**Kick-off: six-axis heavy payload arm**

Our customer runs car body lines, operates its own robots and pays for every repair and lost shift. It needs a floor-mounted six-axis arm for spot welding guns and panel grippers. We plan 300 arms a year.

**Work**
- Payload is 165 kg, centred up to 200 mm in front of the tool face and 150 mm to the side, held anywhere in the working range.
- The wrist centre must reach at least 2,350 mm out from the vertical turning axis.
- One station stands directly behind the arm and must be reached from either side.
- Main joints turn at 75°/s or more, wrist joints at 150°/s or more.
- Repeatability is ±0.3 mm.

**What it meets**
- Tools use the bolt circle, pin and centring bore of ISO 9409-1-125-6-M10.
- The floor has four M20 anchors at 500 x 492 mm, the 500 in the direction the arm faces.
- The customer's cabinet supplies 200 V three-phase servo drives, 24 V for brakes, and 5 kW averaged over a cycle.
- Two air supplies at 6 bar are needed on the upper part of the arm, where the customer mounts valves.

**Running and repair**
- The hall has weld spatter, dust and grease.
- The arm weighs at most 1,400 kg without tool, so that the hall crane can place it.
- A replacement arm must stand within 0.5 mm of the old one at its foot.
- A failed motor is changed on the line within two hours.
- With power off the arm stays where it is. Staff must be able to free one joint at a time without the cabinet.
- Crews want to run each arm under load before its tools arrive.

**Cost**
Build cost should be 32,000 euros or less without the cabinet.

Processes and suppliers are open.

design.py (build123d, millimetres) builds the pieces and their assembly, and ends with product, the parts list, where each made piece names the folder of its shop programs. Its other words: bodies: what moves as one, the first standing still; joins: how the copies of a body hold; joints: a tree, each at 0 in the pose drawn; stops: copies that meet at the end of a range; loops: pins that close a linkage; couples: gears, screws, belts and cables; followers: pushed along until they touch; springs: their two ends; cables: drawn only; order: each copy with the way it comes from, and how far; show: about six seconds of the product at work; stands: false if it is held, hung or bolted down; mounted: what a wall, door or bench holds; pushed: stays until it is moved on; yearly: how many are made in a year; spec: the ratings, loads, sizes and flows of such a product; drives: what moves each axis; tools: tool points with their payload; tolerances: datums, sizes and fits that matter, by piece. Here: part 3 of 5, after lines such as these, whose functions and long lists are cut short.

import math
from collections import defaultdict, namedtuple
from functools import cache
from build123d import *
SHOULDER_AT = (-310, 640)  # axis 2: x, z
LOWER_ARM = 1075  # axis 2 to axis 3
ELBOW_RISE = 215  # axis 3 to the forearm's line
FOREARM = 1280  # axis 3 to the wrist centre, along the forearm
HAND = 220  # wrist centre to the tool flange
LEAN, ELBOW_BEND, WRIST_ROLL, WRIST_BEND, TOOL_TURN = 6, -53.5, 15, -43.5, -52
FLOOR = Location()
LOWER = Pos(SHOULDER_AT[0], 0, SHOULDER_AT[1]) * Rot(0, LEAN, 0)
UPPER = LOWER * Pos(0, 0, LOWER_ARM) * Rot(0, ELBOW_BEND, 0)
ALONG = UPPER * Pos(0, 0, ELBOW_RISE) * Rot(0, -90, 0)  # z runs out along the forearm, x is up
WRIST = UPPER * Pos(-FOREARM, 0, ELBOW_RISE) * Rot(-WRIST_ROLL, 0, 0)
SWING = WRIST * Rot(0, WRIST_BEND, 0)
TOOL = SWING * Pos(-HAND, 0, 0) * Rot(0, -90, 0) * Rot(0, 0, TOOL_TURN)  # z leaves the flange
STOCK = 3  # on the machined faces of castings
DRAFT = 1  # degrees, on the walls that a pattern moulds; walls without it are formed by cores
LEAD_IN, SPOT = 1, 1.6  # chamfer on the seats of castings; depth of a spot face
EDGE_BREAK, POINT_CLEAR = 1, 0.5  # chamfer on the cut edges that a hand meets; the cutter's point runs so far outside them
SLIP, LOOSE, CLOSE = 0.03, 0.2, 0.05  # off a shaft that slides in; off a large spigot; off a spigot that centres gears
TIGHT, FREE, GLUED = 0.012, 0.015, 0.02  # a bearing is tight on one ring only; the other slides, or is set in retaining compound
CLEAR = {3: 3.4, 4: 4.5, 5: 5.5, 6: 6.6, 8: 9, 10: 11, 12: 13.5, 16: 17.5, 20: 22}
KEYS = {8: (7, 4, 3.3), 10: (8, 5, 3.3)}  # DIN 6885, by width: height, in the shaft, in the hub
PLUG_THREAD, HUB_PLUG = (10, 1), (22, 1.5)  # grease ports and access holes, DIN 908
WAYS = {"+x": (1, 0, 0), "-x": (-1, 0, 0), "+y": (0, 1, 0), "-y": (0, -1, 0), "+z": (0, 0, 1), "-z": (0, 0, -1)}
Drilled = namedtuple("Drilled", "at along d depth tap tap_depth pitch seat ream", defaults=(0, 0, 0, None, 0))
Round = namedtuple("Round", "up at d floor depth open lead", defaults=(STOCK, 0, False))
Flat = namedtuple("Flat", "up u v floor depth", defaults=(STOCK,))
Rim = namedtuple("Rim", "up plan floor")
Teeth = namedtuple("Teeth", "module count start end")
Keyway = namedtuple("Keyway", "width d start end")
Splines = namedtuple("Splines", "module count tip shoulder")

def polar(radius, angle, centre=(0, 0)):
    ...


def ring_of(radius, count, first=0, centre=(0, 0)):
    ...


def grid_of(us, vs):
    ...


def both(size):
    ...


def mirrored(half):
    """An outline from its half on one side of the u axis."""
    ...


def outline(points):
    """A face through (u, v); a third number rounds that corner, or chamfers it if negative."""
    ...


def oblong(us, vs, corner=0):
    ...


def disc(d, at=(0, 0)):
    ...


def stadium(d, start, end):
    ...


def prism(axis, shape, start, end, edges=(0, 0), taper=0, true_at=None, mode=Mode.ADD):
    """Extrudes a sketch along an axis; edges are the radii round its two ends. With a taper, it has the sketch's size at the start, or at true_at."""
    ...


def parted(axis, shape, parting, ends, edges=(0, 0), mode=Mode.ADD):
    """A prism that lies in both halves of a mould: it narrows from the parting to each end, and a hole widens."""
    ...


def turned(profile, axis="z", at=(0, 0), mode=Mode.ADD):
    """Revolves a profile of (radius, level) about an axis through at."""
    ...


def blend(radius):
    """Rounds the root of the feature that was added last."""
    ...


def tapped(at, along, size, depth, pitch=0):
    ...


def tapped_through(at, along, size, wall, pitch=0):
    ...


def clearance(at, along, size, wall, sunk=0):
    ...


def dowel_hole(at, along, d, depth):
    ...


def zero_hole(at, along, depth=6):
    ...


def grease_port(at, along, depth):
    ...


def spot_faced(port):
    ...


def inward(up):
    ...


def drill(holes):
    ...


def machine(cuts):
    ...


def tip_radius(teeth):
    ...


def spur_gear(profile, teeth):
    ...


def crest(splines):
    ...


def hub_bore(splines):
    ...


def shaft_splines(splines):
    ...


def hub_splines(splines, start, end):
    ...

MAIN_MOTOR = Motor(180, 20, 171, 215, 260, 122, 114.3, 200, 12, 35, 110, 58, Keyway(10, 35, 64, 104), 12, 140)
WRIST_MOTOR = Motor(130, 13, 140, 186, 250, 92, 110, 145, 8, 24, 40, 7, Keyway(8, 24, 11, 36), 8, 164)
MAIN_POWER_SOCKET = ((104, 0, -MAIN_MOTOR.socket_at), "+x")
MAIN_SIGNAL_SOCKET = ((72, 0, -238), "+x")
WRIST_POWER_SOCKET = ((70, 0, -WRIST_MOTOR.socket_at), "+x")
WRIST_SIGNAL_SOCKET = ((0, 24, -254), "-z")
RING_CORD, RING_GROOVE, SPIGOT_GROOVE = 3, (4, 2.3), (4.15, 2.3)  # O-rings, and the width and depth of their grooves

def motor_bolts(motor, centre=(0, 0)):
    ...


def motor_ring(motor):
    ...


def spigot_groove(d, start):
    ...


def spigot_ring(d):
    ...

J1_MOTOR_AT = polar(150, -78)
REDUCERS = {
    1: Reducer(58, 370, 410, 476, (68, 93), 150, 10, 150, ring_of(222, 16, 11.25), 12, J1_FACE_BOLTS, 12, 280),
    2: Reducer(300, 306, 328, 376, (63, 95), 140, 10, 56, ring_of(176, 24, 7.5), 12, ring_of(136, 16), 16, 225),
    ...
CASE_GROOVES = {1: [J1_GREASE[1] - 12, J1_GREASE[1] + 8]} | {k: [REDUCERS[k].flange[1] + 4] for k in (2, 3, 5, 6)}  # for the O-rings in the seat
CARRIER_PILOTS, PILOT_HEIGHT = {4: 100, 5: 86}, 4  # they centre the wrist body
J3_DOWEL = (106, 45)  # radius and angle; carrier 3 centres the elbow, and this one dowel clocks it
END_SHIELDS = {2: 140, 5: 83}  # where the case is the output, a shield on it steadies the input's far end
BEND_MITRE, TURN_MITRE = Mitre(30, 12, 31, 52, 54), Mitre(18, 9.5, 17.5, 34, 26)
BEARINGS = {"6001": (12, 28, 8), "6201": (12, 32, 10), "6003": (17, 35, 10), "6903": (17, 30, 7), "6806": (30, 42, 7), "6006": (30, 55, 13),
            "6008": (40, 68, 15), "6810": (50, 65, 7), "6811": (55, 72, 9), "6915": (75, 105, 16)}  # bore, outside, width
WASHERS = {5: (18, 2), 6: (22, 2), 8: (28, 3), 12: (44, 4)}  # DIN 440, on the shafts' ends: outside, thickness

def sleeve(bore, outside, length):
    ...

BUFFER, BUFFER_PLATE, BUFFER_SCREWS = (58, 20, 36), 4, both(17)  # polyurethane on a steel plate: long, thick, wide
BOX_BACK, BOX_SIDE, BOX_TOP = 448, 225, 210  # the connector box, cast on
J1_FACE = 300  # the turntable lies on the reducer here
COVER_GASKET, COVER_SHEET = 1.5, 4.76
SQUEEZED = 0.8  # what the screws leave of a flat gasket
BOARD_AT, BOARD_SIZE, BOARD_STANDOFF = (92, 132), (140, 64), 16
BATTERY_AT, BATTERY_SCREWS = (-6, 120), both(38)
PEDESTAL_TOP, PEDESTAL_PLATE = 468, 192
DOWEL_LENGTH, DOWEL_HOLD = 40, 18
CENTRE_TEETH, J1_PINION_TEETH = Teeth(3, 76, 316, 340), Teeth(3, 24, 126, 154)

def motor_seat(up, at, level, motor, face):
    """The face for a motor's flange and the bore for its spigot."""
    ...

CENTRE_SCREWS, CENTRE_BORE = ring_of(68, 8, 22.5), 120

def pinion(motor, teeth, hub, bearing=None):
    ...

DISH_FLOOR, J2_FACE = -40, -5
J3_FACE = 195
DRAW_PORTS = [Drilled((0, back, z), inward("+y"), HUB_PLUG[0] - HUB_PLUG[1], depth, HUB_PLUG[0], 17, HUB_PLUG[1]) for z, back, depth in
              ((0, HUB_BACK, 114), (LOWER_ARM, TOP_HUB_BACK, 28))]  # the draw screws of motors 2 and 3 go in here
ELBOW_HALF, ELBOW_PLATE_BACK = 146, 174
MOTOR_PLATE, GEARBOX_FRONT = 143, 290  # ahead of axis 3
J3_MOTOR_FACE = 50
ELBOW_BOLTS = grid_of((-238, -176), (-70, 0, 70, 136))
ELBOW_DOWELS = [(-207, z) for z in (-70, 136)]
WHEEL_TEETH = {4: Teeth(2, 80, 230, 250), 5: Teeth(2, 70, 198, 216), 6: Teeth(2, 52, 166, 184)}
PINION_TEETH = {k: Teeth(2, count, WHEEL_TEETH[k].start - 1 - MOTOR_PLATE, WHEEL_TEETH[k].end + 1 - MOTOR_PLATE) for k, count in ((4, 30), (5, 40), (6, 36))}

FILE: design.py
MOTOR_SPREAD = 68


def wrist_motor_at(k):
    """(y, z) of a wrist motor, at its pair's centre distance from the forearm's line."""
    distance = WHEEL_TEETH[k].module * (WHEEL_TEETH[k].count + PINION_TEETH[k].count) / 2
    return (MOTOR_SPREAD if k == 5 else -MOTOR_SPREAD, ELBOW_RISE + (-1 if k == 6 else 1) * math.sqrt(distance**2 - MOTOR_SPREAD**2))


GEAR_ROOM = (163, 266)
FOREARM_PILOT, FOREARM_BOLTS = 190, ring_of(114, 14)
GEARBOX_PARTING = -MOTOR_PLATE - 2
GEARBOX_PLAN = [(-286, 205), (-286, -102, 6), (GEARBOX_PARTING - 5, -164, 6), (GEARBOX_PARTING, -165), (GEARBOX_PARTING, -138), (-158, -90, 20), (-158, 205)]
MOTOR_PLATE_PLAN, GEARBOX_NOSE_R = (both(ELBOW_HALF - 1), (91, 374), 14), 140
GEARBOX_PORTS = [grease_port((-206, -132, 304), inward("-y"), 24), grease_port((-210, -ELBOW_HALF - 5, 174), inward("-y"), 44)]
AIR_WALL = 22
AIR_PORTS = [tapped_through((-158, -102, z), inward("+x"), PLUG_THREAD[0], AIR_WALL, PLUG_THREAD[1]) for z in (-12, 12)]  # the tool's hoses are plugged in at their far ends
WHEEL_STOP, WHEEL_FLOAT = WHEEL_TEETH[6].start - 10, 0.8  # the rearmost bearing slides in its seat, so far off the floor
MOTOR_WASHER = (8.4, 16, 1.6)  # under the screws of motor 6, one of which ends just behind the rearmost bearing
STEADY_AT = MOTOR_PLATE + PINION_TEETH[4].end - BEARINGS["6201"][2]  # the long pinion's nose runs on a bearing, on a pin in the front wall
STEADY_D, STEADY_NOSE, STEADY_LENGTH = BEARINGS["6201"][0], 16, 40


def gearbox_casting():
    centre = (0, ELBOW_RISE)
    with BuildPart() as box:
        prism("y", outline(GEARBOX_PLAN), -ELBOW_HALF, ELBOW_HALF - 1, (3, 0))
        prism("y", oblong((-282, -160), (-96, 160), 10), ELBOW_HALF - 8, ELBOW_HALF + STOCK)
        blend(3)
        case = [(ELBOW_HALF - 2, 150), (ELBOW_HALF - 2, 235, 30), (126, 275, 30), (126, 360, 56)]
        prism("x", outline(case + [(-u, *rest) for u, *rest in reversed(case)]), -GEAR_ROOM[0] + 4, -276, (0, 12), DRAFT)
        parted("x", oblong(*MOTOR_PLATE_PLAN), GEARBOX_PARTING, (-GEAR_ROOM[0], -MOTOR_PLATE + STOCK), (3, 0))
        turned([(0, -GEAR_ROOM[1] + 4), (GEARBOX_NOSE_R + 0.6, -GEAR_ROOM[1] + 4, 3), (GEARBOX_NOSE_R, -GEARBOX_FRONT - STOCK), (0, -GEARBOX_FRONT - STOCK)], "x", centre)
        for port in GEARBOX_PORTS:
            turned([(0, port.at[1]), (18, port.at[1], 4), (24, port.at[1] + 8), (24, port.at[1] + 20), (0, port.at[1] + 20)], "y", port.at[::2])
        prism("z", disc(26, (-205, -40)), 350, 378, (0, 2))  # lifting boss
        blend(5)
        prism("y", oblong((-280, -162), (-64, 58), 4), -ELBOW_HALF - 2, -ELBOW_HALF + 4)  # pad for a valve block
        prism("x", oblong((-124, 112), (-72, 62), 14), -290, -180, (0, 10), DRAFT, mode=Mode.SUBTRACT)
        prism("x", disc(2 * tip_radius(WHEEL_TEETH[4]) + 14, centre), -GEAR_ROOM[1], -GEAR_ROOM[0], mode=Mode.SUBTRACT)
        prism("x", oblong((-112, 110), (98, ELBOW_RISE + 20), 24), -GEAR_ROOM[1] + 8, -GEAR_ROOM[0], (6, 6), mode=Mode.SUBTRACT)  # sump
        prism("x", disc(FOREARM_PILOT - 2 * STOCK, centre), -GEARBOX_FRONT - 5, -GEAR_ROOM[1] + 1, mode=Mode.SUBTRACT)
        for k in WHEEL_TEETH:
            prism("x", disc(94, wrist_motor_at(k)), -GEAR_ROOM[1] + 8, -GEAR_ROOM[0] + 12, (6, 0), mode=Mode.SUBTRACT)
            prism("x", disc(WRIST_MOTOR.spigot - 2 * STOCK, wrist_motor_at(k)), -MOTOR_PLATE - 9, -MOTOR_PLATE + 5, mode=Mode.SUBTRACT)
    return box.part


GEARBOX_CUTS = [
    Flat("+x", both(ELBOW_HALF + 8), (83, 382), -MOTOR_PLATE),
    *[motor_seat("+x", wrist_motor_at(k), -MOTOR_PLATE, WRIST_MOTOR, 0)[1] for k in WHEEL_TEETH],
    Round("-x", (0, ELBOW_RISE), 284, -GEARBOX_FRONT, open=FOREARM_PILOT - 2 * STOCK),
    Round("-x", (0, ELBOW_RISE), FOREARM_PILOT, -GEARBOX_FRONT + 12, 12, FOREARM_PILOT - 2 * STOCK, True),
    Round("-x", (0, ELBOW_RISE), BEARINGS["6806"][1] + FREE, WHEEL_FLOAT - WHEEL_STOP, GEAR_ROOM[0] - WHEEL_STOP + WHEEL_FLOAT, -1),
    Round("-x", (0, ELBOW_RISE), 38, WHEEL_FLOAT - WHEEL_STOP + 1.5, 1.5, -1),
    Flat("+y", (-290, -152), (-104, 168), ELBOW_HALF),
    Rim("+x", oblong(*MOTOR_PLATE_PLAN), -MOTOR_PLATE), Rim("-x", disc(2 * GEARBOX_NOSE_R, (0, ELBOW_RISE)), -GEARBOX_FRONT),
]
GEARBOX_FIXINGS = [tapped_through((-158, *at), inward("+x"), 10, 22) for at in grid_of(both(75), (-50, 40))]  # for the user's valves, and the fixture's screws
STEADY_HOLE = dowel_hole((8 - GEAR_ROOM[1], *wrist_motor_at(4)), inward("+x"), STEADY_D, STEADY_AT + STEADY_LENGTH + 8 - GEAR_ROOM[1])
GEARBOX_HOLES = [
    *[tapped((x, ELBOW_HALF, z), inward("+y"), 16, 26) for x, z in ELBOW_BOLTS],
    *[tapped((-GEARBOX_FRONT, y, ELBOW_RISE + z), inward("-x"), 12, 21) for z, y in FOREARM_BOLTS],
    *[tapped((-MOTOR_PLATE, *at), inward("+x"), 8, 14) for k in WHEEL_TEETH for at in motor_bolts(WRIST_MOTOR, wrist_motor_at(k))],
    *[tapped((x, -ELBOW_HALF - 2, z), inward("-y"), 10 if x < -190 else 6, 14) for x, z in grid_of((-264, -202, -172), (-51, 45))],
    tapped((-205, -40, 378), inward("+z"), 12, 18),
    *[dowel_hole((x, ELBOW_HALF, z), inward("+y"), 16, DOWEL_HOLD) for x, z in ELBOW_DOWELS],
    *AIR_PORTS,
    *GEARBOX_PORTS,
    *GEARBOX_FIXINGS,
]


def make_elbow_gearbox():
    with BuildPart() as box:
        add(gearbox_casting())
        machine(GEARBOX_CUTS)
        drill([*GEARBOX_HOLES, STEADY_HOLE])
    return box.part


STEADY_SEATS = ((STEADY_D - FREE) / 2, (STEADY_D + 0.03) / 2)  # the nose slides into the bearing, and the shank is tight in the wall
STEADY_PIN = [(0, 0), (STEADY_SEATS[0], 0, -1), (STEADY_SEATS[0], STEADY_NOSE), (STEADY_SEATS[1], STEADY_NOSE), (STEADY_SEATS[1], STEADY_LENGTH, -0.5), (0, STEADY_LENGTH)]


def make_steady_pin():
    with BuildPart() as part:
        turned(STEADY_PIN)
    return part.part


WRIST_PINIONS = {k: (WRIST_MOTOR, teeth, 42, "6201" if k == 4 else None) for k, teeth in PINION_TEETH.items()}


def make_roll_pinion():
    return pinion(*WRIST_PINIONS[4])


def make_bend_pinion():
    return pinion(*WRIST_PINIONS[5])


def make_twist_pinion():
    return pinion(*WRIST_PINIONS[6])


def journal(name):
    return (BEARINGS[name][0] + TIGHT) / 2


def housing(name, play=FREE):
    return (BEARINGS[name][1] + play) / 2


def wheel_rim(k):
    teeth = WHEEL_TEETH[k]
    return [(tip_radius(teeth), teeth.start), (tip_radius(teeth), teeth.end)]


# The three wheels nest, each on two bearings: the roll wheel in the forearm, the bend wheel in the roll wheel, the twist wheel between bend wheel and gearbox.
# The outer rings slide, and the stack has end float. The shafts slide into the splined hubs.
SOCKETS = {4: Splines(1.5, 38, 375, 410), 5: Splines(1, 38, 332, 362), 6: Splines(0.5, 32, 275, 305)}
FOREARM_BEARING, FOREARM_STEADY, BEND_STEADY = 280, 322, 312  # where the bearings begin
FOREARM_SEAL = FOREARM_STEADY + BEARINGS["6915"][2]
SEAL_TRACK_END = FOREARM_SEAL + 16  # the roll wheel is hard and ground under the lip

WHEELS = {
    6: [(11, WHEEL_STOP), (journal("6806"), WHEEL_STOP, -0.5), (journal("6806"), GEAR_ROOM[0]), (16.5, GEAR_ROOM[0]), (16.5, WHEEL_TEETH[6].start), *wheel_rim(6),
        (18, WHEEL_TEETH[6].end), (18, WHEEL_TEETH[5].start), (journal("6006"), WHEEL_TEETH[5].start), (journal("6006"), 212), (14.5, 214), (14.5, SOCKETS[6].shoulder, -0.5),
        (hub_bore(SOCKETS[6]), SOCKETS[6].shoulder, -1.5), (hub_bore(SOCKETS[6]), SOCKETS[6].tip), (11, SOCKETS[6].tip)],
    5: [(housing("6006"), WHEEL_TEETH[5].start, -0.5), *wheel_rim(5), (29.5, WHEEL_TEETH[5].end), (29.5, WHEEL_TEETH[4].start), (journal("6811"), WHEEL_TEETH[4].start), (journal("6811"), 240),
        (27, 242), (27, BEND_STEADY), (journal("6810"), BEND_STEADY), (journal("6810"), BEND_STEADY + 8), (24.7, BEND_STEADY + 10), (24.7, SOCKETS[5].shoulder, -0.5),
        (hub_bore(SOCKETS[5]), SOCKETS[5].shoulder, -2), (hub_bore(SOCKETS[5]), SOCKETS[5].tip - 12), (21, SOCKETS[5].tip - 12), (21, 211), (housing("6006"), 211)],
    4: [(housing("6811"), WHEEL_TEETH[4].start, -0.5), *wheel_rim(4), (42, WHEEL_TEETH[4].end), (42, FOREARM_BEARING), (journal("6915"), FOREARM_BEARING), (journal("6915"), SEAL_TRACK_END),
        (37, FOREARM_SEAL + 19), (37, SOCKETS[4].shoulder, -0.5), (hub_bore(SOCKETS[4]), SOCKETS[4].shoulder, -2.5), (hub_bore(SOCKETS[4]), SOCKETS[4].tip - 18), (housing("6810"), SOCKETS[4].tip - 18),
        (housing("6810"), 239), (housing("6811"), 239)],
}


def socket_span(k):
    return sorted(z for r, z, *_ in WHEELS[k] if r == hub_bore(SOCKETS[k]))


def wheel(k):
    with BuildPart() as gear:
        spur_gear(WHEELS[k], WHEEL_TEETH[k])
        hub_splines(SOCKETS[k], *socket_span(k))
    return gear.part


def make_roll_wheel():
    return wheel(4)


def make_bend_wheel():
    return wheel(5)


def make_twist_wheel():
    return wheel(6)


# ---------------------------------------------------------------- forearm and drive shafts (z runs along it from axis 3)
J4_FACE = 1034
J4_SEAT = J4_FACE - REDUCERS[4].flange[1]
TUBE_R, TUBE_WALL, FLARE_R, FLANGE_R, FLANGE_FRONT = 69, 9, 122, 130, 312
FOREARM_BOSSES, BOSS_TOP, FOREARM_CORE = (428, 604, 780), 86, 88
FOREARM_REAR = [(47.5, FOREARM_SEAL + 14), (47.5, FOREARM_SEAL), (housing("6915"), FOREARM_SEAL), (housing("6915"), FOREARM_BEARING, -1),
                (FOREARM_PILOT / 2 - CLOSE, FOREARM_BEARING, -1), (FOREARM_PILOT / 2 - CLOSE, GEARBOX_FRONT), (FLANGE_R + 2, GEARBOX_FRONT)]
HEAD_LAND = (99, (FLANGE_FRONT, FLANGE_FRONT + 5))  # turned for the screws' heads: its inner radius, and the cut
WHEEL_SPACER = (75.1, 84, FOREARM_STEADY - FOREARM_BEARING - BEARINGS["6915"][2])
FOREARM_GROOVE = FOREARM_BEARING + 2.5  # for the O-ring in the gearbox
FOREARM_CUTS = [Round("+z", (0, 0), 2 * FLARE_R + 4, J4_SEAT), Round("+z", (0, 0), REDUCERS[4].body, J4_SEAT - 18, 18, lead=True)]
FOREARM_RIMS = [(FLARE_R, J4_SEAT), (FLANGE_R, FLANGE_FRONT), (HEAD_LAND[0], HEAD_LAND[1][1] - POINT_CLEAR)]
FOREARM_HOLES = [
    *[clearance((*at, FLANGE_FRONT), inward("+z"), 12, FLANGE_FRONT - GEARBOX_FRONT) for at in FOREARM_BOLTS],
    *[tapped((*at, J4_SEAT), inward("+z"), 8, 19) for at in REDUCERS[4].case_bolts],
    *[tapped((BOSS_TOP, 0, z), inward("+x"), 10, 14) for z in FOREARM_BOSSES],
    zero_hole((0, FLARE_R, 948), inward("+y")),
]


def forearm_casting():
    bore, pilot, seat = TUBE_R - TUBE_WALL, REDUCERS[4].body / 2, BEARINGS["6915"][1] / 2 - STOCK
    with BuildPart() as tube:
        turned([(seat, FOREARM_BEARING - STOCK), (FOREARM_PILOT / 2 + STOCK, FOREARM_BEARING - STOCK), (FOREARM_PILOT / 2 + STOCK, GEARBOX_FRONT - STOCK), (FLANGE_R, GEARBOX_FRONT - STOCK),
                (FLANGE_R, FLANGE_FRONT + 1.5),
                (94, FLANGE_FRONT + 5, 6), (TUBE_R + 4, FLANGE_FRONT + 18, 24), (TUBE_R, 370, 60), (TUBE_R, 806), (TUBE_R + 1.5, 809), (TUBE_R + 1.5, 856, 2), (63, 858, 2),
                (63, 866, 4), (FLARE_R, 928, 8), (FLARE_R, J4_SEAT + STOCK), (pilot - STOCK, J4_SEAT + STOCK), (pilot - STOCK, J4_SEAT - 17), (pilot + 1.5, J4_SEAT - 17), (pilot + 1.5, 928, 6),
                (52, 872, 10), (52, 846), (bore, 830), (bore, FOREARM_SEAL + 32, 10), (50, FOREARM_SEAL + 18), (50, FOREARM_SEAL + 13), (FOREARM_CORE / 2, FOREARM_SEAL + 13),
                (FOREARM_CORE / 2, FOREARM_SEAL - STOCK), (seat, FOREARM_SEAL - STOCK)])
        for z in FOREARM_BOSSES:
            turned([(0, bore + 3), (14, bore + 3), (13, BOSS_TOP, 2), (0, BOSS_TOP)], "x", (0, z))
            blend(4)
    return tube.part


def make_forearm():
    with BuildPart() as tube:
        add(forearm_casting())
        turned([*FOREARM_REAR, (FLANGE_R + 2, 270), (0, 270), (0, FOREARM_REAR[0][1])], mode=Mode.SUBTRACT)
        spigot_groove(FOREARM_PILOT, FOREARM_GROOVE)
        prism("z", disc(2 * FLANGE_R + 4) - disc(2 * HEAD_LAND[0]), *HEAD_LAND[1], mode=Mode.SUBTRACT)
        machine(FOREARM_CUTS + [Rim("+z", disc(2 * r), level) for r, level in FOREARM_RIMS])
        drill(FOREARM_HOLES)
    return tube.part


def make_wheel_spacer():
    return sleeve(*WHEEL_SPACER)


def slip(d, play=SLIP):
    return (d - play) / 2


ROLL_END = J4_FACE - 108  # the outer shaft's shoulder meets the reducer's input here
BEND_BACK, TWIST_BACK = FOREARM - BEND_MITRE.back, FOREARM - TURN_MITRE.back
BEND_TIP, CLIP_GROOVE, CLIP_BOTTOM = FOREARM - 26.5, (FOREARM - BEND_MITRE.front, 1.85), 37.5  # DIN 471
# The innermost shaft whirls at 3,300 rpm and runs to 2,500. The splines go in with moly paste; their tips and the hubs' mouths are coned, so that each shaft finds its hub.
MITRE_SPLINES = Splines(0.5, 30, TURN_MITRE.front + 0.5, TURN_MITRE.back + 0.3)  # from the apex
SHAFT_SPLINES = {k: (SOCKETS[k]._replace(shoulder=SOCKETS[k].shoulder + gap), front) for k, gap, front in (
    (4, 0.5, SOCKETS[4]._replace(tip=ROLL_END + 32, shoulder=ROLL_END - 0.5)),
    (5, 2, SOCKETS[5]._replace(tip=BEND_TIP, shoulder=BEND_BACK)),
    (6, 2, MITRE_SPLINES._replace(tip=FOREARM - MITRE_SPLINES.tip, shoulder=FOREARM - MITRE_SPLINES.shoulder)))}


def splined(k, radius, steps, rear_cone, front_cone):
    """The outside of a shaft, from tip to tip; it steps down to (radius, level) toward the front."""
    rear, front = SHAFT_SPLINES[k]
    radii = [radius, *[r for r, _ in steps]]
    return [(crest(rear), rear.tip, -rear_cone), (crest(rear), rear.shoulder), (radius, rear.shoulder), *[corner for before, (r, z) in zip(radii, steps) for corner in ((before, z), (r, z))],
            (radii[-1], front.shoulder), (crest(front), front.shoulder), (crest(front), front.tip, -front_cone)]


SHAFTS = {
    4: [(23.5, SOCKETS[4].tip), *splined(4, 31.5, [], 2, 2), (23.5, SHAFT_SPLINES[4][1].tip, -2)],
    5: [(14, SOCKETS[5].tip), *splined(5, 21, [(journal("6008"), BEND_BACK - 15)], 2, 0.5),
        (housing("6903", GLUED), BEND_TIP, -0.5), (housing("6903", GLUED), TWIST_BACK - 7), (14, TWIST_BACK - 7)],
    6: [(0, SOCKETS[6].tip), *splined(6, 12, [(10, TWIST_BACK - 10), (journal("6903"), TWIST_BACK - 7)], 1.5, 0.5), (0, SHAFT_SPLINES[6][1].tip)],
}
TWIST_SHAFT_HOLE = tapped((0, 0, SHAFTS[6][-1][1]), inward("+z"), 5, 12)


def drive_shaft(k):
    with BuildPart() as shaft:
        turned(SHAFTS[k])
        for splines in SHAFT_SPLINES[k]:
            shaft_splines(splines)
        if k == 5:
            start, width = CLIP_GROOVE
            turned([(CLIP_BOTTOM / 2, start), (21, start), (21, start + width), (CLIP_BOTTOM / 2, start + width)], mode=Mode.SUBTRACT)
        if k == 6:
            drill([TWIST_SHAFT_HOLE])
    return shaft.part


def make_roll_shaft():
    return drive_shaft(4)


def make_bend_shaft():
    return drive_shaft(5)


def make_twist_shaft():
    return drive_shaft(6)


# ---------------------------------------------------------------- wrist (the wrist centre is the origin, axis 5 is y)
WRIST_BACK = FOREARM - J4_FACE
NECK_R, HEAD_R, HEAD_HALF, HEAD_FRONT, WRIST_FLANGE = 53, 56, 58, -46, 20
WINDOW, SLEEVE_D, SLEEVE_TIGHT = 80, 50, 0.03
HEAD_PORTS = [spot_faced(grease_port((0, -10, side * (HEAD_R + 1 + SPOT)), (0, 0, -side), 20)) for side in both(1)]  # for the mitre gears and reducer 5
J5_DISC = (REDUCERS[5].carrier / 2, 42)  # radius, inner face


def wrist_body_casting():
    flange, r = WRIST_BACK - WRIST_FLANGE, REDUCERS[4].carrier / 2
    with BuildPart() as body:
        turned([(0, 20), (NECK_R - 6.5, 20), (NECK_R - 6.5, 62, 60), (NECK_R, 96, 60), (NECK_R, flange - 10, 8), (NECK_R + 8, flange), (r, flange, 2), (r, WRIST_BACK + STOCK), (0, WRIST_BACK + STOCK)], "x")
        prism("y", disc(2 * HEAD_R), -HEAD_HALF - STOCK, HEAD_HALF)
        blend(4)
        prism("x", disc(WINDOW + 12), HEAD_FRONT - STOCK, 30)
        blend(4)
        prism("x", oblong(both(70), both(70)), -70, HEAD_FRONT - STOCK, mode=Mode.SUBTRACT)
        with BuildPart() as seat:
            prism("y", disc(2 * J5_DISC[0]), J5_DISC[1], HEAD_HALF + STOCK, (2, 0))
            parted("z", oblong(both(80), (J5_DISC[1], 80)), 0, both(80), mode=Mode.INTERSECT)
        add(seat.part)
        with BuildPart() as rib:
            prism("y", outline([(flange + 2, 45), (flange + 2, r - 4), (flange - 4, r - 4), (flange - 42, NECK_R - 1), (flange - 42, 45)]), -4, 4)
        add([Rot(60 * k, 0, 0) * rib.part for k in range(6)])
        prism("z", oblong((126, 176), both(13), 6), -NECK_R - 5, -NECK_R + 8)  # pad for a cable clamp
        blend(4)
        prism("z", disc(18, HEAD_PORTS[0].at[:2]), *[port.at[2] for port in HEAD_PORTS])
        seat = BEND_MITRE.back
        turned([(0, -70), (WINDOW / 2 - STOCK, -70), (WINDOW / 2 - STOCK, HEAD_FRONT + 13), (42, HEAD_FRONT + 15), (41.5, seat - 14), (37, seat - 6), (31, seat - 6), (31, seat + 24), (41, seat + 46), (41, flange - 16), (34, flange),
                (34, WRIST_BACK + 5), (0, WRIST_BACK + 5)], "x", mode=Mode.SUBTRACT)
        prism("y", disc(WINDOW + 1), 0, HEAD_HALF + 5, mode=Mode.SUBTRACT)
        prism("y", disc(SLEEVE_D - 2 * STOCK), -HEAD_HALF - 5, 0, mode=Mode.SUBTRACT)
    return body.part


WRIST_BODY_CUTS = [
    Round("+x", (0, 0), REDUCERS[4].carrier + 4, WRIST_BACK, open=68),
    Flat("-x", (-HEAD_HALF - 8, J5_DISC[1] - 0.5), both(HEAD_R), HEAD_FRONT),
    Round("-x", (0, 0), WINDOW, HEAD_FRONT + 16, 16, WINDOW - 2 * STOCK, True),
    Round("-x", (0, 0), BEARINGS["6008"][1] + GLUED, BEND_MITRE.back + 15, 21, 62),
    Round("+y", (0, 0), 2 * J5_DISC[0] + 4, HEAD_HALF, open=WINDOW + 1),
    Round("-y", (0, 0), 2 * HEAD_R + 4, -HEAD_HALF, open=SLEEVE_D - 2 * STOCK),
    Round("-y", (0, 0), SLEEVE_D, -28, HEAD_HALF - 28, SLEEVE_D - 2 * STOCK, True),
    *[Round(way, (0, 0), CARRIER_PILOTS[k], face - PILOT_HEIGHT - 1, PILOT_HEIGHT + 1, hole, True) for k, way, face, hole in ((4, "+x", WRIST_BACK, 68), (5, "+y", HEAD_HALF, WINDOW + 1))],
]
WRIST_BODY_HOLES = [
    *[clearance((WRIST_BACK - WRIST_FLANGE, y, z), inward("-x"), 10, WRIST_FLANGE + STOCK) for z, y in REDUCERS[4].face_bolts],
    *[tapped_through((x, HEAD_HALF, z), inward("+y"), 10, HEAD_HALF - J5_DISC[1]) for x, z in REDUCERS[5].face_bolts],
    *[tapped((x, 0, -NECK_R - 5), inward("-z"), 6, 9) for x in (138, 164)],
    *HEAD_PORTS,
    zero_hole((WRIST_BACK - WRIST_FLANGE / 2, REDUCERS[4].carrier / 2, 0), inward("+y")), zero_hole((0, -46, HEAD_R), inward("+z")),
]


def make_wrist_body():
    with BuildPart() as body:
        add(wrist_body_casting())
        machine(WRIST_BODY_CUTS)
        drill(WRIST_BODY_HOLES)
    return body.part


# The fork: spur gears in its -y cheek, the reducer of axis 5 in its +y cheek, that of axis 6 in front.
CROSS_TEETH = Teeth(2, 25, 84, 104)  # along the cross shafts, from the wrist's middle
CROSS_PITCH = CROSS_TEETH.module * CROSS_TEETH.count
CROSS_AT, IDLER_AT = (-2 * CROSS_PITCH, 0), (-CROSS_PITCH, 0)
CHEEK_INSIDE, CHEEK_OUTSIDE, GEAR_FLOOR, GEAR_POCKET = 60, 124, 74, 86
CHEEK_PLAN = ((CROSS_AT[0] - 62, 62), both(65), 54)  # ends, sides, corner
J5_SEAT, J6_FACE = HEAD_HALF + REDUCERS[5].flange[0], 200
J6_SEAT = J6_FACE - REDUCERS[6].flange[1]
WRIST_GASKET, WRIST_COVER, IDLER_SHANK = 1, 10, 16
WRIST_COVER_SCREWS = grid_of((50, CROSS_AT[0] - 50), both(28)) + grid_of((-18, CROSS_AT[0] + 18), both(57))
WRIST_COVER_PORTS = [grease_port((x, 0, WRIST_COVER), inward("+z"), 14) for x in (28, CROSS_AT[0] - 24)]


def swing_housing_casting():
    nose, side = REDUCERS[6].flange_d / 2, REDUCERS[5].flange_d / 2
    with BuildPart() as fork:
        prism("y", oblong(*CHEEK_PLAN), -CHEEK_INSIDE, -CHEEK_OUTSIDE - STOCK, (3, 0), DRAFT, -CHEEK_OUTSIDE)
        turned([(0, CHEEK_INSIDE + 2), (side - 13, CHEEK_INSIDE + 2, 3), (side + 0.6, CHEEK_INSIDE + 14, 3), (side, J5_SEAT + STOCK), (0, J5_SEAT + STOCK)], "y")
        prism("y", outline(mirrored([(-46, 108), (-110, 102, 60), (-J6_SEAT + 4, 100, 6)])), CHEEK_INSIDE + 3, J5_SEAT - 2, (3, 6), DRAFT)
        prism("x", oblong((-CHEEK_OUTSIDE + 8, J5_SEAT - 6), both(56), 8), -J6_SEAT + 5, -114, (0, 3))
        turned([(0, -112), (56, -112), (nose, -136, 4), (nose, -J6_SEAT - STOCK), (0, -J6_SEAT - STOCK)], "x")
        prism("y", disc(67, CROSS_AT), -CHEEK_INSIDE - 4, 34, (0, 14))
        blend(4)
        prism("y", stadium(GEAR_POCKET, (0, 0), CROSS_AT), -GEAR_FLOOR - STOCK, -CHEEK_OUTSIDE - 5, mode=Mode.SUBTRACT)
        prism("y", disc(62), -GEAR_FLOOR - 5, -CHEEK_INSIDE + 1, mode=Mode.SUBTRACT)
        prism("y", disc(SLEEVE_D - 2 * STOCK, CROSS_AT), -GEAR_FLOOR - 5, -30, mode=Mode.SUBTRACT)
        prism("y", disc(REDUCERS[5].body - 2 * STOCK), CHEEK_INSIDE, J5_SEAT + 5, mode=Mode.SUBTRACT)
        prism("y", disc(54, CROSS_AT), -32, 26, (0, 8), mode=Mode.SUBTRACT)
        pilot, back = REDUCERS[6].body / 2 - STOCK, J6_FACE - REDUCERS[6].length
        turned([(0, CROSS_AT[0]), (27, CROSS_AT[0]), (27, -back + 3), (pilot, -back + 3), (pilot, -J6_SEAT - 10), (0, -J6_SEAT - 10)], "x", mode=Mode.SUBTRACT)
    return fork.part


SWING_CUTS = [
    Flat("-y", (CROSS_AT[0] - 68, 68), both(71), -CHEEK_OUTSIDE),
    *[Round("-y", at, d, -GEAR_FLOOR, open=hole) for at, d, hole in (((0, 0), 82, 62), (IDLER_AT, 44, 0), (CROSS_AT, 82, SLEEVE_D - 2 * STOCK))],
    Round("-y", (0, 0), BEARINGS["6811"][1] + FREE, -GEAR_FLOOR + 10, 10, 62, True),
    Round("-y", CROSS_AT, BEARINGS["6811"][0] + 1, -HEAD_HALF + 0.5, GEAR_FLOOR - HEAD_HALF + 0.5, SLEEVE_D - 2 * STOCK, True),
    Round("-y", CROSS_AT, SLEEVE_D, -31, HEAD_HALF - 31.5, SLEEVE_D - 2 * STOCK, True),
    Round("+y", (0, 0), REDUCERS[5].flange_d + 4, J5_SEAT, open=REDUCERS[5].body - 2 * STOCK),
    Round("+y", (0, 0), REDUCERS[5].body, CHEEK_INSIDE + 1, J5_SEAT - CHEEK_INSIDE - 1, REDUCERS[5].body - 2 * STOCK, True),
    Round("-x", (0, 0), REDUCERS[6].flange_d + 4, -J6_SEAT, 8, REDUCERS[6].body - 2 * STOCK),
    Round("-x", (0, 0), REDUCERS[6].body, -J6_SEAT + 18, 18, REDUCERS[6].body - 2 * STOCK, True),
]
SWING_PORT = spot_faced(grease_port((CROSS_AT[0] - 33, J5_SEAT - 2, 0), inward("+y"), 36))  # the outlet of reducer 6 and the last mitre pair, across from their grease way
SWING_HOLES = [
    *[tapped((x, -CHEEK_OUTSIDE, z), inward("-y"), 6, 14) for x, z in WRIST_COVER_SCREWS],
    *[tapped((x, J5_SEAT, z), inward("+y"), 8, 20)._replace(depth=42 if abs(x) < 40 else 23) for x, z in REDUCERS[5].case_bolts],  # four pass through, for the fixture's screws
    *[tapped((-J6_SEAT, y, z), inward("-x"), 8, 13) for z, y in REDUCERS[6].case_bolts],
    SWING_PORT,
]
IDLER_HOLE = dowel_hole((IDLER_AT[0], -GEAR_FLOOR, 0), inward("-y"), IDLER_SHANK, GEAR_FLOOR - CHEEK_INSIDE)
SWING_ZEROS = [zero_hole((0, -70, CHEEK_PLAN[1][1] + 1), inward("+z")), zero_hole((9 - J6_SEAT, 0, -REDUCERS[6].flange_d / 2), inward("-z"))]
GREASE_WAY = Drilled((CROSS_AT[0] - 35, -GEAR_FLOOR, 0), inward("-y"), 5, 11)  # from the spur gears to the last mitre pair and reducer 6


def make_swing_housing():
    with BuildPart() as fork:
        add(swing_housing_casting())
        machine(SWING_CUTS)
        drill([*SWING_HOLES, *SWING_ZEROS, IDLER_HOLE, GREASE_WAY])
    return fork.part


CAP_FLANGE, CAP_HEIGHT = 11, 37
REDUCER_CAP_CUTS = [Round("-z", (0, 0), REDUCERS[5].flange_d + 6, 0), Round("-z", (0, 0), REDUCERS[5].body, 14, 14, lead=True)]
REDUCER_CAP_PORT = grease_port((0, 0, CAP_HEIGHT), inward("+z"), 14)
REDUCER_CAP_HOLES = [*[clearance((*at, CAP_FLANGE), inward("+z"), 8, CAP_FLANGE, SPOT) for at in REDUCERS[5].case_bolts], REDUCER_CAP_PORT]


def reducer_cap_casting():
    r, rim = REDUCERS[5].body / 2, REDUCERS[5].flange_d / 2
    with BuildPart() as cap:
        turned([(r - STOCK, -STOCK), (rim, -STOCK), (rim - 0.5, CAP_FLANGE, 2), (r + 5, CAP_FLANGE), (r + 3, CAP_HEIGHT, 14), (0, CAP_HEIGHT), (0, CAP_HEIGHT - 9), (r - STOCK - 1.5, CAP_HEIGHT - 9, 7)])
    return cap.part


def make_reducer_cap():
    with BuildPart() as cap:
        add(reducer_cap_casting())
        machine(REDUCER_CAP_CUTS)
        drill(REDUCER_CAP_HOLES)
    return cap.part


# Two like cartridges carry the cross shafts; the first also carries the fork's support bearing. Each sleeve stops on a shoulder, and is pressed in and pulled out by its rim.
# Pressing closes its bores by half of their play.
SLEEVE_ENDS = (TURN_MITRE.back, GEAR_FLOOR + 6)
SLEEVE_SEATS, SLEEVE_BORE = ((SLEEVE_D + SLEEVE_TIGHT) / 2, journal("6811")), housing("6003", SLIP)
BEARING_SPACER = (17.1, 22, SLEEVE_ENDS[1] - SLEEVE_ENDS[0] - 2 * BEARINGS["6003"][2])
SLEEVE_LAND = (SLEEVE_ENDS[0] + 10.05, SLEEVE_ENDS[1] - 10.05)
BEARING_SLEEVE = [(SLEEVE_BORE, SLEEVE_ENDS[0], -0.5), (SLEEVE_SEATS[0], SLEEVE_ENDS[0], -1), (SLEEVE_SEATS[0], HEAD_HALF), (SLEEVE_SEATS[1], HEAD_HALF, -0.5), (SLEEVE_SEATS[1], GEAR_FLOOR),
                  (30, GEAR_FLOOR), (30, GEAR_FLOOR + 2.5), (33, GEAR_FLOOR + 2.5), (33, SLEEVE_ENDS[1], -0.5),
                  (SLEEVE_BORE, SLEEVE_ENDS[1], -0.5), (SLEEVE_BORE, SLEEVE_LAND[1]), (15, SLEEVE_LAND[1]), (15, SLEEVE_LAND[0]), (SLEEVE_BORE, SLEEVE_LAND[0])]
CROSS_SHAFT = [(0, MITRE_SPLINES.tip), (crest(MITRE_SPLINES), MITRE_SPLINES.tip, -0.5), (crest(MITRE_SPLINES), MITRE_SPLINES.shoulder), (journal("6003"), MITRE_SPLINES.shoulder, -0.3),
               (journal("6003"), SLEEVE_ENDS[1]), (11, SLEEVE_ENDS[1]), (11, CROSS_TEETH.start), (tip_radius(CROSS_TEETH), CROSS_TEETH.start), (tip_radius(CROSS_TEETH), CROSS_TEETH.end), (0, CROSS_TEETH.end)]
CROSS_SHAFT_HOLE = tapped((0, 0, CROSS_SHAFT[0][1]), inward("-z"), 5, 12)
IDLER_BORE = housing("6001", -TIGHT)
IDLER = [(IDLER_BORE, CROSS_TEETH.start, -0.5), (tip_radius(CROSS_TEETH), CROSS_TEETH.start), (tip_radius(CROSS_TEETH), CROSS_TEETH.end), (IDLER_BORE, CROSS_TEETH.end, -0.5),
         (IDLER_BORE, CROSS_TEETH.end - 8), (12, CROSS_TEETH.end - 8), (12, CROSS_TEETH.start + 8), (IDLER_BORE, CROSS_TEETH.start + 8)]
IDLER_SEATS, IDLER_END = ((IDLER_SHANK + 0.04) / 2, slip(BEARINGS["6001"][0], 0.01)), CROSS_TEETH.end + 0.2
IDLER_PIN = [(0, CHEEK_INSIDE + 0.5), (IDLER_SEATS[0], CHEEK_INSIDE + 0.5, -0.8), (IDLER_SEATS[0], GEAR_FLOOR), (11, GEAR_FLOOR), (11, CROSS_TEETH.start - 2), (8.3, CROSS_TEETH.start - 2),
             (8.3, CROSS_TEETH.start), (IDLER_SEATS[1], CROSS_TEETH.start), (IDLER_SEATS[1], IDLER_END, -0.5), (0, IDLER_END)]
IDLER_PIN_HOLE = tapped((0, 0, IDLER_END), inward("+z"), 5, 12)


def make_idler_pin():
    with BuildPart() as part:
        turned(IDLER_PIN)
        drill([IDLER_PIN_HOLE])
    return part.part


@cache
def make_bearing_sleeve():
    with BuildPart() as part:
        turned(BEARING_SLEEVE)
    return part.part


@cache
def make_bearing_spacer():
    return sleeve(*BEARING_SPACER)


@cache
def make_cross_shaft():
    with BuildPart() as shaft:
        spur_gear(CROSS_SHAFT, CROSS_TEETH)
        shaft_splines(MITRE_SPLINES)
        drill([CROSS_SHAFT_HOLE])
    return shaft.part


def make_idler():
    with BuildPart() as gear:
        spur_gear(IDLER, CROSS_TEETH)
    return gear.part


WRIST_COVER_GROOVE = (CROSS_AT[0] / 2, 44, 3.2, 0.8)  # place, half length, width, depth
WRIST_COVER_HOLES = [*[clearance((*at, WRIST_COVER), inward("+z"), 6, WRIST_COVER, 6) for at in WRIST_COVER_SCREWS], *WRIST_COVER_PORTS]


def make_wrist_cover():
    x, half, width, depth = WRIST_COVER_GROOVE
    with BuildPart() as cover:
        prism("z", oblong(*CHEEK_PLAN), 0, WRIST_COVER)
        chamfer(cover.faces().sort_by(Axis.Z)[-1].edges(), 1.5)
        prism("z", stadium(width, (x, -half), (x, half)), WRIST_COVER - depth, WRIST_COVER, mode=Mode.SUBTRACT)
        drill(WRIST_COVER_HOLES)
    return cover.part


def make_wrist_gasket():
    with BuildPart() as gasket:
        with BuildSketch():
            add(oblong(*CHEEK_PLAN))
            add(stadium(GEAR_POCKET, (0, 0), CROSS_AT), mode=Mode.SUBTRACT)
            with Locations(*WRIST_COVER_SCREWS):
                Circle(CLEAR[6] / 2, mode=Mode.SUBTRACT)
        extrude(amount=WRIST_GASKET)
    return gasket.part


# The tool's face is z = 0: ISO 9409-1-125-6-M10
TOOL_BOLTS, TOOL_PILOT, FLANGE_THICK = ring_of(62.5, 6, 30), 80, HAND - J6_FACE
TOOL_FLANGE = [(0, -FLANGE_THICK), (REDUCERS[6].carrier / 2, -FLANGE_THICK), (REDUCERS[6].carrier / 2, -FLANGE_THICK - 1.5), (76, -FLANGE_THICK - 1.5, -0.5),
               (76, -FLANGE_THICK + 3, -1), (74, -FLANGE_THICK + 3), (74, 0, -1), (TOOL_PILOT / 2, 0, -1), (TOOL_PILOT / 2, -8), (0, -8)]
TOOL_PIN = polar(62.5, 0)
TOOL_FLANGE_HOLES = [*[tapped((*at, 0), inward("+z"), 10, 14) for at in TOOL_BOLTS], *[clearance((*at, 0), inward("+z"), 8, FLANGE_THICK, 9) for at in REDUCERS[6].face_bolts],
                     Drilled((*TOOL_PIN, 0), inward("+z"), 9.8, 13, ream=10)]
TOOL_ZERO = zero_hole((-74, 0, -9), inward("-x"))


def make_tool_flange():
    with BuildPart() as flange:
        turned(TOOL_FLANGE)
        drill([*TOOL_FLANGE_HOLES, TOOL_ZERO])
    return flange.part


# The ends of the reducers' input gears: the profile before the gear's collar, and behind it.
J1_INPUT_TOP = J1_FACE - CENTRE_TEETH.start
J2_COLLAR, J3_COLLAR = DISH_FLOOR + MAIN_MOTOR.collar - J2_FACE, J3_MOTOR_FACE + MAIN_MOTOR.collar - J3_FACE
J5_BACK, J6_BACK = BEND_MITRE.back - HEAD_HALF, J6_FACE + CROSS_AT[0] - TURN_MITRE.back
J5_TIP, J6_TIP = BEND_MITRE.front + 0.5 - HEAD_HALF, J6_FACE + CROSS_AT[0] - TURN_MITRE.front - 0.5
J4_SOCKET, SHAFT_BORE, DRAW_SCREW = (74, J4_FACE - ROLL_END), 56, 45
INPUT_SPLINES = {5: Splines(0.5, 38, J5_TIP, J5_BACK), 6: MITRE_SPLINES._replace(tip=J6_TIP, shoulder=J6_BACK)}
INPUT_ENDS = {
    1: ([(52, J1_INPUT_TOP - 6), (slip(CENTRE_BORE), J1_INPUT_TOP - 6, -0.5), (slip(CENTRE_BORE), J1_INPUT_TOP), (75, J1_INPUT_TOP)], [(75, 146), (52, 146)]),
    **{k: ([(0, collar + SHAFT_BORE), (17.5, collar + SHAFT_BORE), (17.5, collar, -1), (28, collar)], [(28, end), (0, end)])
       for k, collar, end in ((2, J2_COLLAR, END_SHIELDS[2] - 0.5), (3, J3_COLLAR, 120))},
    4: ([(23.5, 4), (38, 4)], [(38, J4_SOCKET[1]), (hub_bore(SOCKETS[4]), J4_SOCKET[1], -2.5), (hub_bore(SOCKETS[4]), J4_SOCKET[0]), (23.5, J4_SOCKET[0])]),
    5: ([(0, J5_TIP), (crest(INPUT_SPLINES[5]), J5_TIP, -0.5), (crest(INPUT_SPLINES[5]), J5_BACK), (15, J5_BACK)], [(15, END_SHIELDS[5] - 0.5), (0, END_SHIELDS[5] - 0.5)]),
    6: ([(0, 4), (13, 4)], [(13, J6_BACK), (crest(INPUT_SPLINES[6]), J6_BACK), (crest(INPUT_SPLINES[6]), J6_TIP, -0.5), (0, J6_TIP)]),
}
INPUT_HUB_KEYS = {k: Keyway(10, 35, collar, collar + SHAFT_BORE - 2) for k, collar in ((2, J2_COLLAR), (3, J3_COLLAR))}
INPUT_THREADS = {1: [tapped((*at, J1_INPUT_TOP), inward("-z"), 6, 16) for at in CENTRE_SCREWS], 5: [tapped((0, 0, J5_TIP), inward("-z"), 6, 16)], 6: [tapped((0, 0, J6_TIP), inward("+z"), 5, 12)]}


def draw_hole(k):
    """Its screw draws the input gear onto the collar of the motor's shaft."""
    ((_, floor), *_), (*_, (_, end)) = INPUT_ENDS[k]
    return clearance((0, 0, end), inward("+z"), 12, end - floor, end - floor - 16)


ADAPTER_HEIGHT, CRANK_THICK, CRANK_HALF, CRANK_REACH, CRANK_DROP = 59, 38.1, 65, 320, 294
DRUM_D, DRUM_LENGTH, DRUM_SUNK = 200, 118, 30
RIB, COLUMN_RIB, ARM_RIB = (20, 30), 245, 196  # section; lengths
TEST_ADAPTER = [(0, -6), (slip(TOOL_PILOT), -6, -1), (slip(TOOL_PILOT), 0), (74, 0, -1), (74, ADAPTER_HEIGHT, -2), (0, ADAPTER_HEIGHT)]
TEST_ADAPTER_HOLES = [clearance((*at, ADAPTER_HEIGHT), inward("+z"), 10, ADAPTER_HEIGHT) for at in TOOL_BOLTS]
TEST_DRUM = [(11, 0), (DRUM_D / 2, 0, -2), (DRUM_D / 2, DRUM_LENGTH, -3), (25, DRUM_LENGTH, -2), (25, DRUM_LENGTH - DRUM_SUNK), (11, DRUM_LENGTH - DRUM_SUNK)]
TEST_CRANK_HOLE = Drilled((CRANK_REACH, CRANK_DROP, CRANK_THICK), inward("+z"), CLEAR[20], CRANK_THICK + 2)
CRANK_FIXINGS = [Drilled((*at, CRANK_THICK), inward("+z"), 8, CRANK_THICK + 3)
                 for at in ring_of(DRUM_D / 2 - 20, 2, 0, (CRANK_REACH, CRANK_DROP))]  # they hold it while its edges are broken, and lie under the drums
TIE_ROD = 260


def make_test_adapter():
    with BuildPart() as adapter:
        turned(TEST_ADAPTER)
        drill(TEST_ADAPTER_HOLES)
    return adapter.part


def test_crank_blank():
    with BuildSketch() as blank:
        add(outline([(-CRANK_HALF, ADAPTER_HEIGHT), (CRANK_HALF, ADAPTER_HEIGHT), (CRANK_HALF, CRANK_DROP - CRANK_HALF, 24), (CRANK_REACH, CRANK_DROP - CRANK_HALF),
                     (CRANK_REACH, CRANK_DROP + CRANK_HALF), (-10, CRANK_DROP + CRANK_HALF), (-CRANK_HALF, CRANK_DROP + 8)]))
        add(disc(DRUM_D + 20, (CRANK_REACH, CRANK_DROP)))
    return blank.sketch


def make_test_crank():
    with BuildPart() as crank:
        extrude(test_crank_blank(), amount=CRANK_THICK)
        chamfer(crank.faces().filter_by(Axis.Z).edges(), EDGE_BREAK)
        drill([TEST_CRANK_HOLE, *CRANK_FIXINGS])
    return crank.part


def rib_bar(length):
    with BuildPart() as bar:
        prism("z", oblong(both(RIB[0] / 2), both(RIB[1] / 2)), 0, length)
    return bar.part


def make_column_rib():
    return rib_bar(COLUMN_RIB)


def make_crank_rib():
    return rib_bar(ARM_RIB)


@cache
def make_test_drum():
    with BuildPart() as drum:
        turned(TEST_DRUM)
    return drum.part


# ---------------------------------------------------------------- where each copy sits, in the order of assembly
PLACES, BODIES, JOINS = defaultdict(list), defaultdict(list), []
OVER = Rot(180, 0, 0)


def facing(origin, z, x):
    return Plane(origin, x_dir=WAYS[x], z_dir=WAYS[z]).location


def up(level):
    return Pos(0, 0, level)


def spot(frame, at=(0, 0, 0)):
    return [round(c, 4) for c in (frame * Pos(*at)).position]


def heading(frame, way):
    return [round(c, 6) for c in (frame * Pos(*WAYS[way])).position - frame.position]


def put(name, body, places, way="+z", travel=60, **joins):
    """One step: copies of a piece come in from this side of their own, and move with this body."""
    places = places if isinstance(places, list) else [places]
    copies = [f"{name}-{len(PLACES[name]) + k + 1}" for k in range(len(places))]
    PLACES[name] += places
    BODIES[body] += copies
    JOINS.extend([copy, other, how] for how, other in joins.items() for copy in copies)
    return [{"put": copies, "from": heading(places[0], way), "travel": travel}]


def unit(*steps):
    """The parts of one bought unit go in together."""
    return [{**steps[0][0], "put": [copy for step, in steps for copy in step["put"]]}]


def in_turn(*steps):
    return [step for some in steps for step in some]


def bench(name, frame, way, travel, *steps):
    """Built aside, then brought in as one."""
    return [{"group": name, "steps": in_turn(*steps)}, {"put": ["@" + name], "from": heading(frame, way), "travel": travel}]


def mouths(frame, holes):
    """Where a head bears in each hole; z points out of it."""
    return [frame * Plane(Vector(hole.at) + Vector(hole.along) * (hole.seat[1] if hole.seat else 0), z_dir=-Vector(hole.along)).location for hole in holes]


def on_face(frame, points):
    return [frame * Pos(*at, 0) for at in points]


def passing(holes, size):
    return [hole for hole in holes if hole.d == CLEAR[size] and not hole.tap]


def screws(body, size, length, places, colour="Screw", sunk=0, singly=False):
    return in_turn(*[put(f"{colour} M{size}x{length}", body, some, "+z", length + sunk + 5) for some in (places if singly else [places])])


def plugs(body, frame, ports):
    return in_turn(*[put("Grease plug", body, place, "+z", 15) for place in mouths(frame, ports)])


def face_ring(bore, body, frame, way):
    """Lies in a groove whose floor is on the other side from way."""
    return put(f"O-ring {bore}", body, frame * up(RING_GROOVE[1] / 2 * (-1 if way == "+z" else 1)), way, 15)


def radial_rings(d, body, frame, grooves):
    """Stretched over their spigot."""
    step, = put(f"O-ring {spigot_ring(d)}", body, [frame * up(groove + SPIGOT_GROOVE[0] / 2) for groove in grooves])
    return [{"put": step["put"], "in_place": "opened"}]


def dowels(body, d, places, seat):
    """Driven in through the piece that they locate; z = 0 is the joint's face."""
    return put(f"Dowel {d}x{DOWEL_LENGTH}", body, [place * up(-DOWEL_HOLD) for place in places], "+z", 50, press=seat)


def clips(body, frame, places):
    return put("Harness clip", body, [frame * place for place in places], "+z", 20) + screws(body, 6, 12, [frame * place * up(2) for place in places])


def pads(body, lugs):
    return in_turn(*[put("Stop pad", body, lug, "+z", 20) + screws(body, 6, 16, on_face(lug * up(BUFFER_PLATE), [(x, 0) for x in BUFFER_SCREWS]), "Black screw", BUFFER[1]) for lug in lugs])


def key(body, frame, way):
    return put(f"Key {way.width}x{way.end - way.start:g}", body, frame * Pos(way.d / 2 - KEYS[way.width][1], 0, way.start), "+x", 15)


def end_screw(body, frame, size, length):
    """The washer and screw that keep a gear on its shaft."""
    return put(f"Washer M{size}", body, frame) + screws(body, size, length, frame * up(WASHERS[size][1]), "Black screw")


def bearing(name, frame, way, travel, inner, outer):
    """inner, outer: the body of each ring, and its join if it doesn't slide."""
    return unit(*[put(f"Bearing {name} {ring}", body, frame, way, travel, **dict(joins)) for ring, (body, *joins) in (("inner", inner), ("outer", outer))])


def pressed(body, seat):
    return (body, ("press", seat))


def glued(body, seat):
    return (body, ("glue", seat))


def meshed(frame, count, mate, mate_count):
    """The frame, turned until the teeth of its gear stand in the gaps of its mate."""
    parallel = frame.z_axis.direction.dot(mate.z_axis.direction)

    def bearing_of(one, other):
        seen = (one.inverse() * other * up(100 * (abs(parallel) < 0.5))).position
        return math.degrees(math.atan2(seen.Y, seen.X))

    teeth = bearing_of(mate, frame) * mate_count / 360 * (-1 if parallel < -0.5 else 1)
    return frame * Rot(0, 0, (bearing_of(frame, mate) + (teeth + 0.5) * 360 / count) % (360 / count))


def across(x, y, z):
    return facing((x, y, z), "+y", "+x")


def outward(x):
    """On the fork's gear side."""
    return facing((x, 0, 0), "-y", "+x")


AXIS_2 = Pos(SHOULDER_AT[0], 0, SHOULDER_AT[1])
APEX = ALONG * up(FOREARM) * OVER

# Each reducer: the frames of its case, carrier and input, and their bodies
GEARING = {
    1: ([up(J1_FACE) * OVER] * 3, ("base", "turntable", "centre gear")),
    2: ([LOWER * across(0, J2_FACE, 0), AXIS_2 * across(0, J2_FACE, 0), AXIS_2 * facing((0, J2_FACE, 0), "+y", "-z")], ("lower arm", "turntable", "motor 2")),
    3: ([LOWER * across(0, J3_FACE, LOWER_ARM), UPPER * across(0, J3_FACE, 0), UPPER * facing((0, J3_FACE, 0), "+y", "-z")], ("lower arm", "upper arm", "motor 3")),
    4: ([ALONG * up(J4_FACE) * Rot(0, 0, turn) * OVER for turn in (0, WRIST_ROLL, 0)], ("upper arm", "wrist", "roll shaft")),
}
CROSS_1 = meshed(WRIST * outward(0), TURN_MITRE.count, APEX, TURN_MITRE.count)
IDLER_PLACE = meshed(SWING * outward(IDLER_AT[0]), CROSS_TEETH.count, CROSS_1, CROSS_TEETH.count)
CROSS_2 = meshed(SWING * outward(CROSS_AT[0]), CROSS_TEETH.count, IDLER_PLACE, CROSS_TEETH.count)
MITRE_5 = meshed(WRIST * across(0, 0, 0), BEND_MITRE.count, APEX, BEND_MITRE.count)
MITRE_6 = meshed(SWING * facing((CROSS_AT[0], 0, 0), "-x", "+z"), TURN_MITRE.count, CROSS_2, TURN_MITRE.count)
GEARING[5] = ([SWING * across(0, HEAD_HALF, 0), WRIST * across(0, HEAD_HALF, 0), MITRE_5 * up(HEAD_HALF)], ("fork", "wrist", "bend input"))
GEARING[6] = ([SWING * facing((-J6_FACE, 0, 0), "+x", "+z"), TOOL * up(-FLANGE_THICK) * OVER, MITRE_6 * up(J6_FACE + CROSS_AT[0]) * OVER], ("fork", "flange", "twist input"))


def reducer(k, way, travel):
    frames, bodies = GEARING[k]
    parts = [put(f"Reducer {k} {part}", body, frame, way, travel) for part, frame, body in zip(("case", "carrier", "input"), frames, bodies)]
    steps = unit(*parts)
    if k == 3:  # pressed in while the carrier's back still lies on the anvil
        steps += dowels(bodies[1], 16, [frames[1] * Pos(*polar(*J3_DOWEL), 0) * OVER], "Reducer 3 carrier-1")
    if k in CASE_GROOVES:
        steps = bench(f"reducer {k}", frames[0], way, travel, steps, radial_rings(REDUCERS[k].body, bodies[0], frames[0], CASE_GROOVES[k]))
    return steps + face_ring(REDUCERS[k].seal, bodies[1], frames[1], "-z")


def case_screws(k, length):
    (case, *_), (body, *_) = GEARING[k]
    return screws(body, REDUCERS[k].case_bolt, length, on_face(case * up(REDUCERS[k].flange[0]) * OVER, REDUCERS[k].case_bolts))


# Each motor: its kind, frame and body, and the ways in which its power and signal leads leave
Drive = namedtuple("Drive", "name motor frame body power signal")
DRIVES = {
    1: Drive("Main", MAIN_MOTOR, facing((*J1_MOTOR_AT, PEDESTAL_TOP), "-z", "+x"), "turntable", "+z", "+z"),
    2: Drive("Main", MAIN_MOTOR, AXIS_2 * facing((0, DISH_FLOOR, 0), "+y", "-z"), "turntable", "-y", "-y"),
    3: Drive("Main", MAIN_MOTOR, UPPER * facing((0, J3_MOTOR_FACE, 0), "+y", "-z"), "upper arm", "-y", "-y"),
    **{k: Drive("Wrist", WRIST_MOTOR, UPPER * facing((-MOTOR_PLATE, *wrist_motor_at(k)), "-x", side), "upper arm", *leads)
       for k, side, leads in ((4, "-y", ("-y", "-y")), (5, "-z", ("-z", "+x")), (6, "-y", ("-y", "-y")))},
}
PLUG_SKEW = {1: (0, -24), 4: (24, 0), 6: (24, 0)}  # power and signal plugs that are turned to pass the plug below
PINIONS = {1: "Turn pinion", 4: "Roll pinion", 5: "Bend pinion", 6: "Twist pinion"}


def plug_places(k):
    drive = DRIVES[k]
    sockets = (MAIN_POWER_SOCKET, MAIN_SIGNAL_SOCKET) if k < 4 else (WRIST_POWER_SOCKET, WRIST_SIGNAL_SOCKET)
    return [drive.frame * facing(*seat, way) * Rot(0, 0, skew) for seat, way, skew in zip(sockets, (drive.power, drive.signal), PLUG_SKEW.get(k, (0, 0)))]


def servo(k):
    name, motor, frame, body, *_ = DRIVES[k]
    rotor, shaft = f"motor {k}", frame
    if k in PINIONS:
        teeth, mate, mate_teeth = (J1_PINION_TEETH, FLOOR, CENTRE_TEETH) if k == 1 else (PINION_TEETH[k], ALONG, WHEEL_TEETH[k])
        shaft = meshed(frame, teeth.count, mate, mate_teeth.count)
    steps = [unit(*[put(f"{name} motor {part}", body, frame) for part in ("stator", "brake", "encoder")], put(f"{name} motor rotor", rotor, shaft)),
             face_ring(motor_ring(motor), body, frame, "+z"), key(rotor, shaft, motor.key)]
    if k in PINIONS:
        steps += [put(PINIONS[k], rotor, shaft, "+z", motor.reach), end_screw(rotor, shaft * up(motor.reach + 2), motor.end_screw, int(2.5 * motor.end_screw))]
    if k == 4:
        steps.append(bearing("6201", frame * up(STEADY_AT - MOTOR_PLATE), "+z", 20, (body,), pressed(rotor, "Roll pinion-1")))
    power, signal = plug_places(k)
    fitted, seats = bench(f"drive {k}", frame, "-z", 180, *steps), on_face(frame * up(-motor.flange) * OVER, motor_bolts(motor))
    if k == 6:
        fitted += put("Motor washer", body, seats, "+z", 20)
        seats = [seat * up(MOTOR_WASHER[2]) for seat in seats]
    return in_turn(fitted, screws(body, motor.bolt, motor.flange + (20 if k < 4 else 12), seats, "Black screw"),
                   put(f"{name} power plug", body, power, "+z", 20), put("Signal plug", body, signal, "+z", 20))


def draw_screw(k):
    """Goes in through the back of the lower arm's hub, once the motor is on."""
    return screws(f"motor {k}", 12, DRAW_SCREW, mouths(GEARING[k][0][2], [draw_hole(k)]), "Black screw", 190) + put("Hub plug", "lower arm", mouths(LOWER, [DRAW_PORTS[k - 2]]), "+z", 20)


def cartridge(k, frame, seat, bodies):
    """A cross shaft with its bearings and mitre gear, in their sleeve."""
    (body, shaft, mitre), (inner, outer) = bodies, SLEEVE_ENDS
    housed = put("Bearing sleeve", body, frame, "-z", 70, press=seat)
    if k == 1:
        housed = bench("support", frame, "-z", 70, housed, bearing("6811", frame * up(GEAR_FLOOR - 9), "-z", 60, pressed(body, "Bearing sleeve-1"), ("fork",)))
    rings = (pressed(shaft, f"Cross shaft-{k}"), (body,))
    return bench(f"cartridge {k}", frame, "+z", 120,
                 put("Cross shaft", shaft, frame), bearing("6003", frame * up(outer - 10), "-z", 70, *rings), put("Bearing spacer", shaft, frame * up(inner + 10), "-z", 60),
                 housed, bearing("6003", frame * up(inner), "-z", 30, *rings),
                 put("Twist mitre", mitre, frame, "-z", 30), end_screw(shaft, frame * up(TURN_MITRE.front) * OVER, 5, 10))


PANEL = facing((BOX_BACK + SQUEEZED * COVER_GASKET, 0, 0), "+x", "+y")
PANEL_FACE, BOARD = PANEL * up(COVER_SHEET), PANEL * Pos(*BOARD_AT, COVER_SHEET - BOARD_STANDOFF - 1.6)
BATTERY = PANEL * facing((*BATTERY_AT, 0), "-z", "+y")
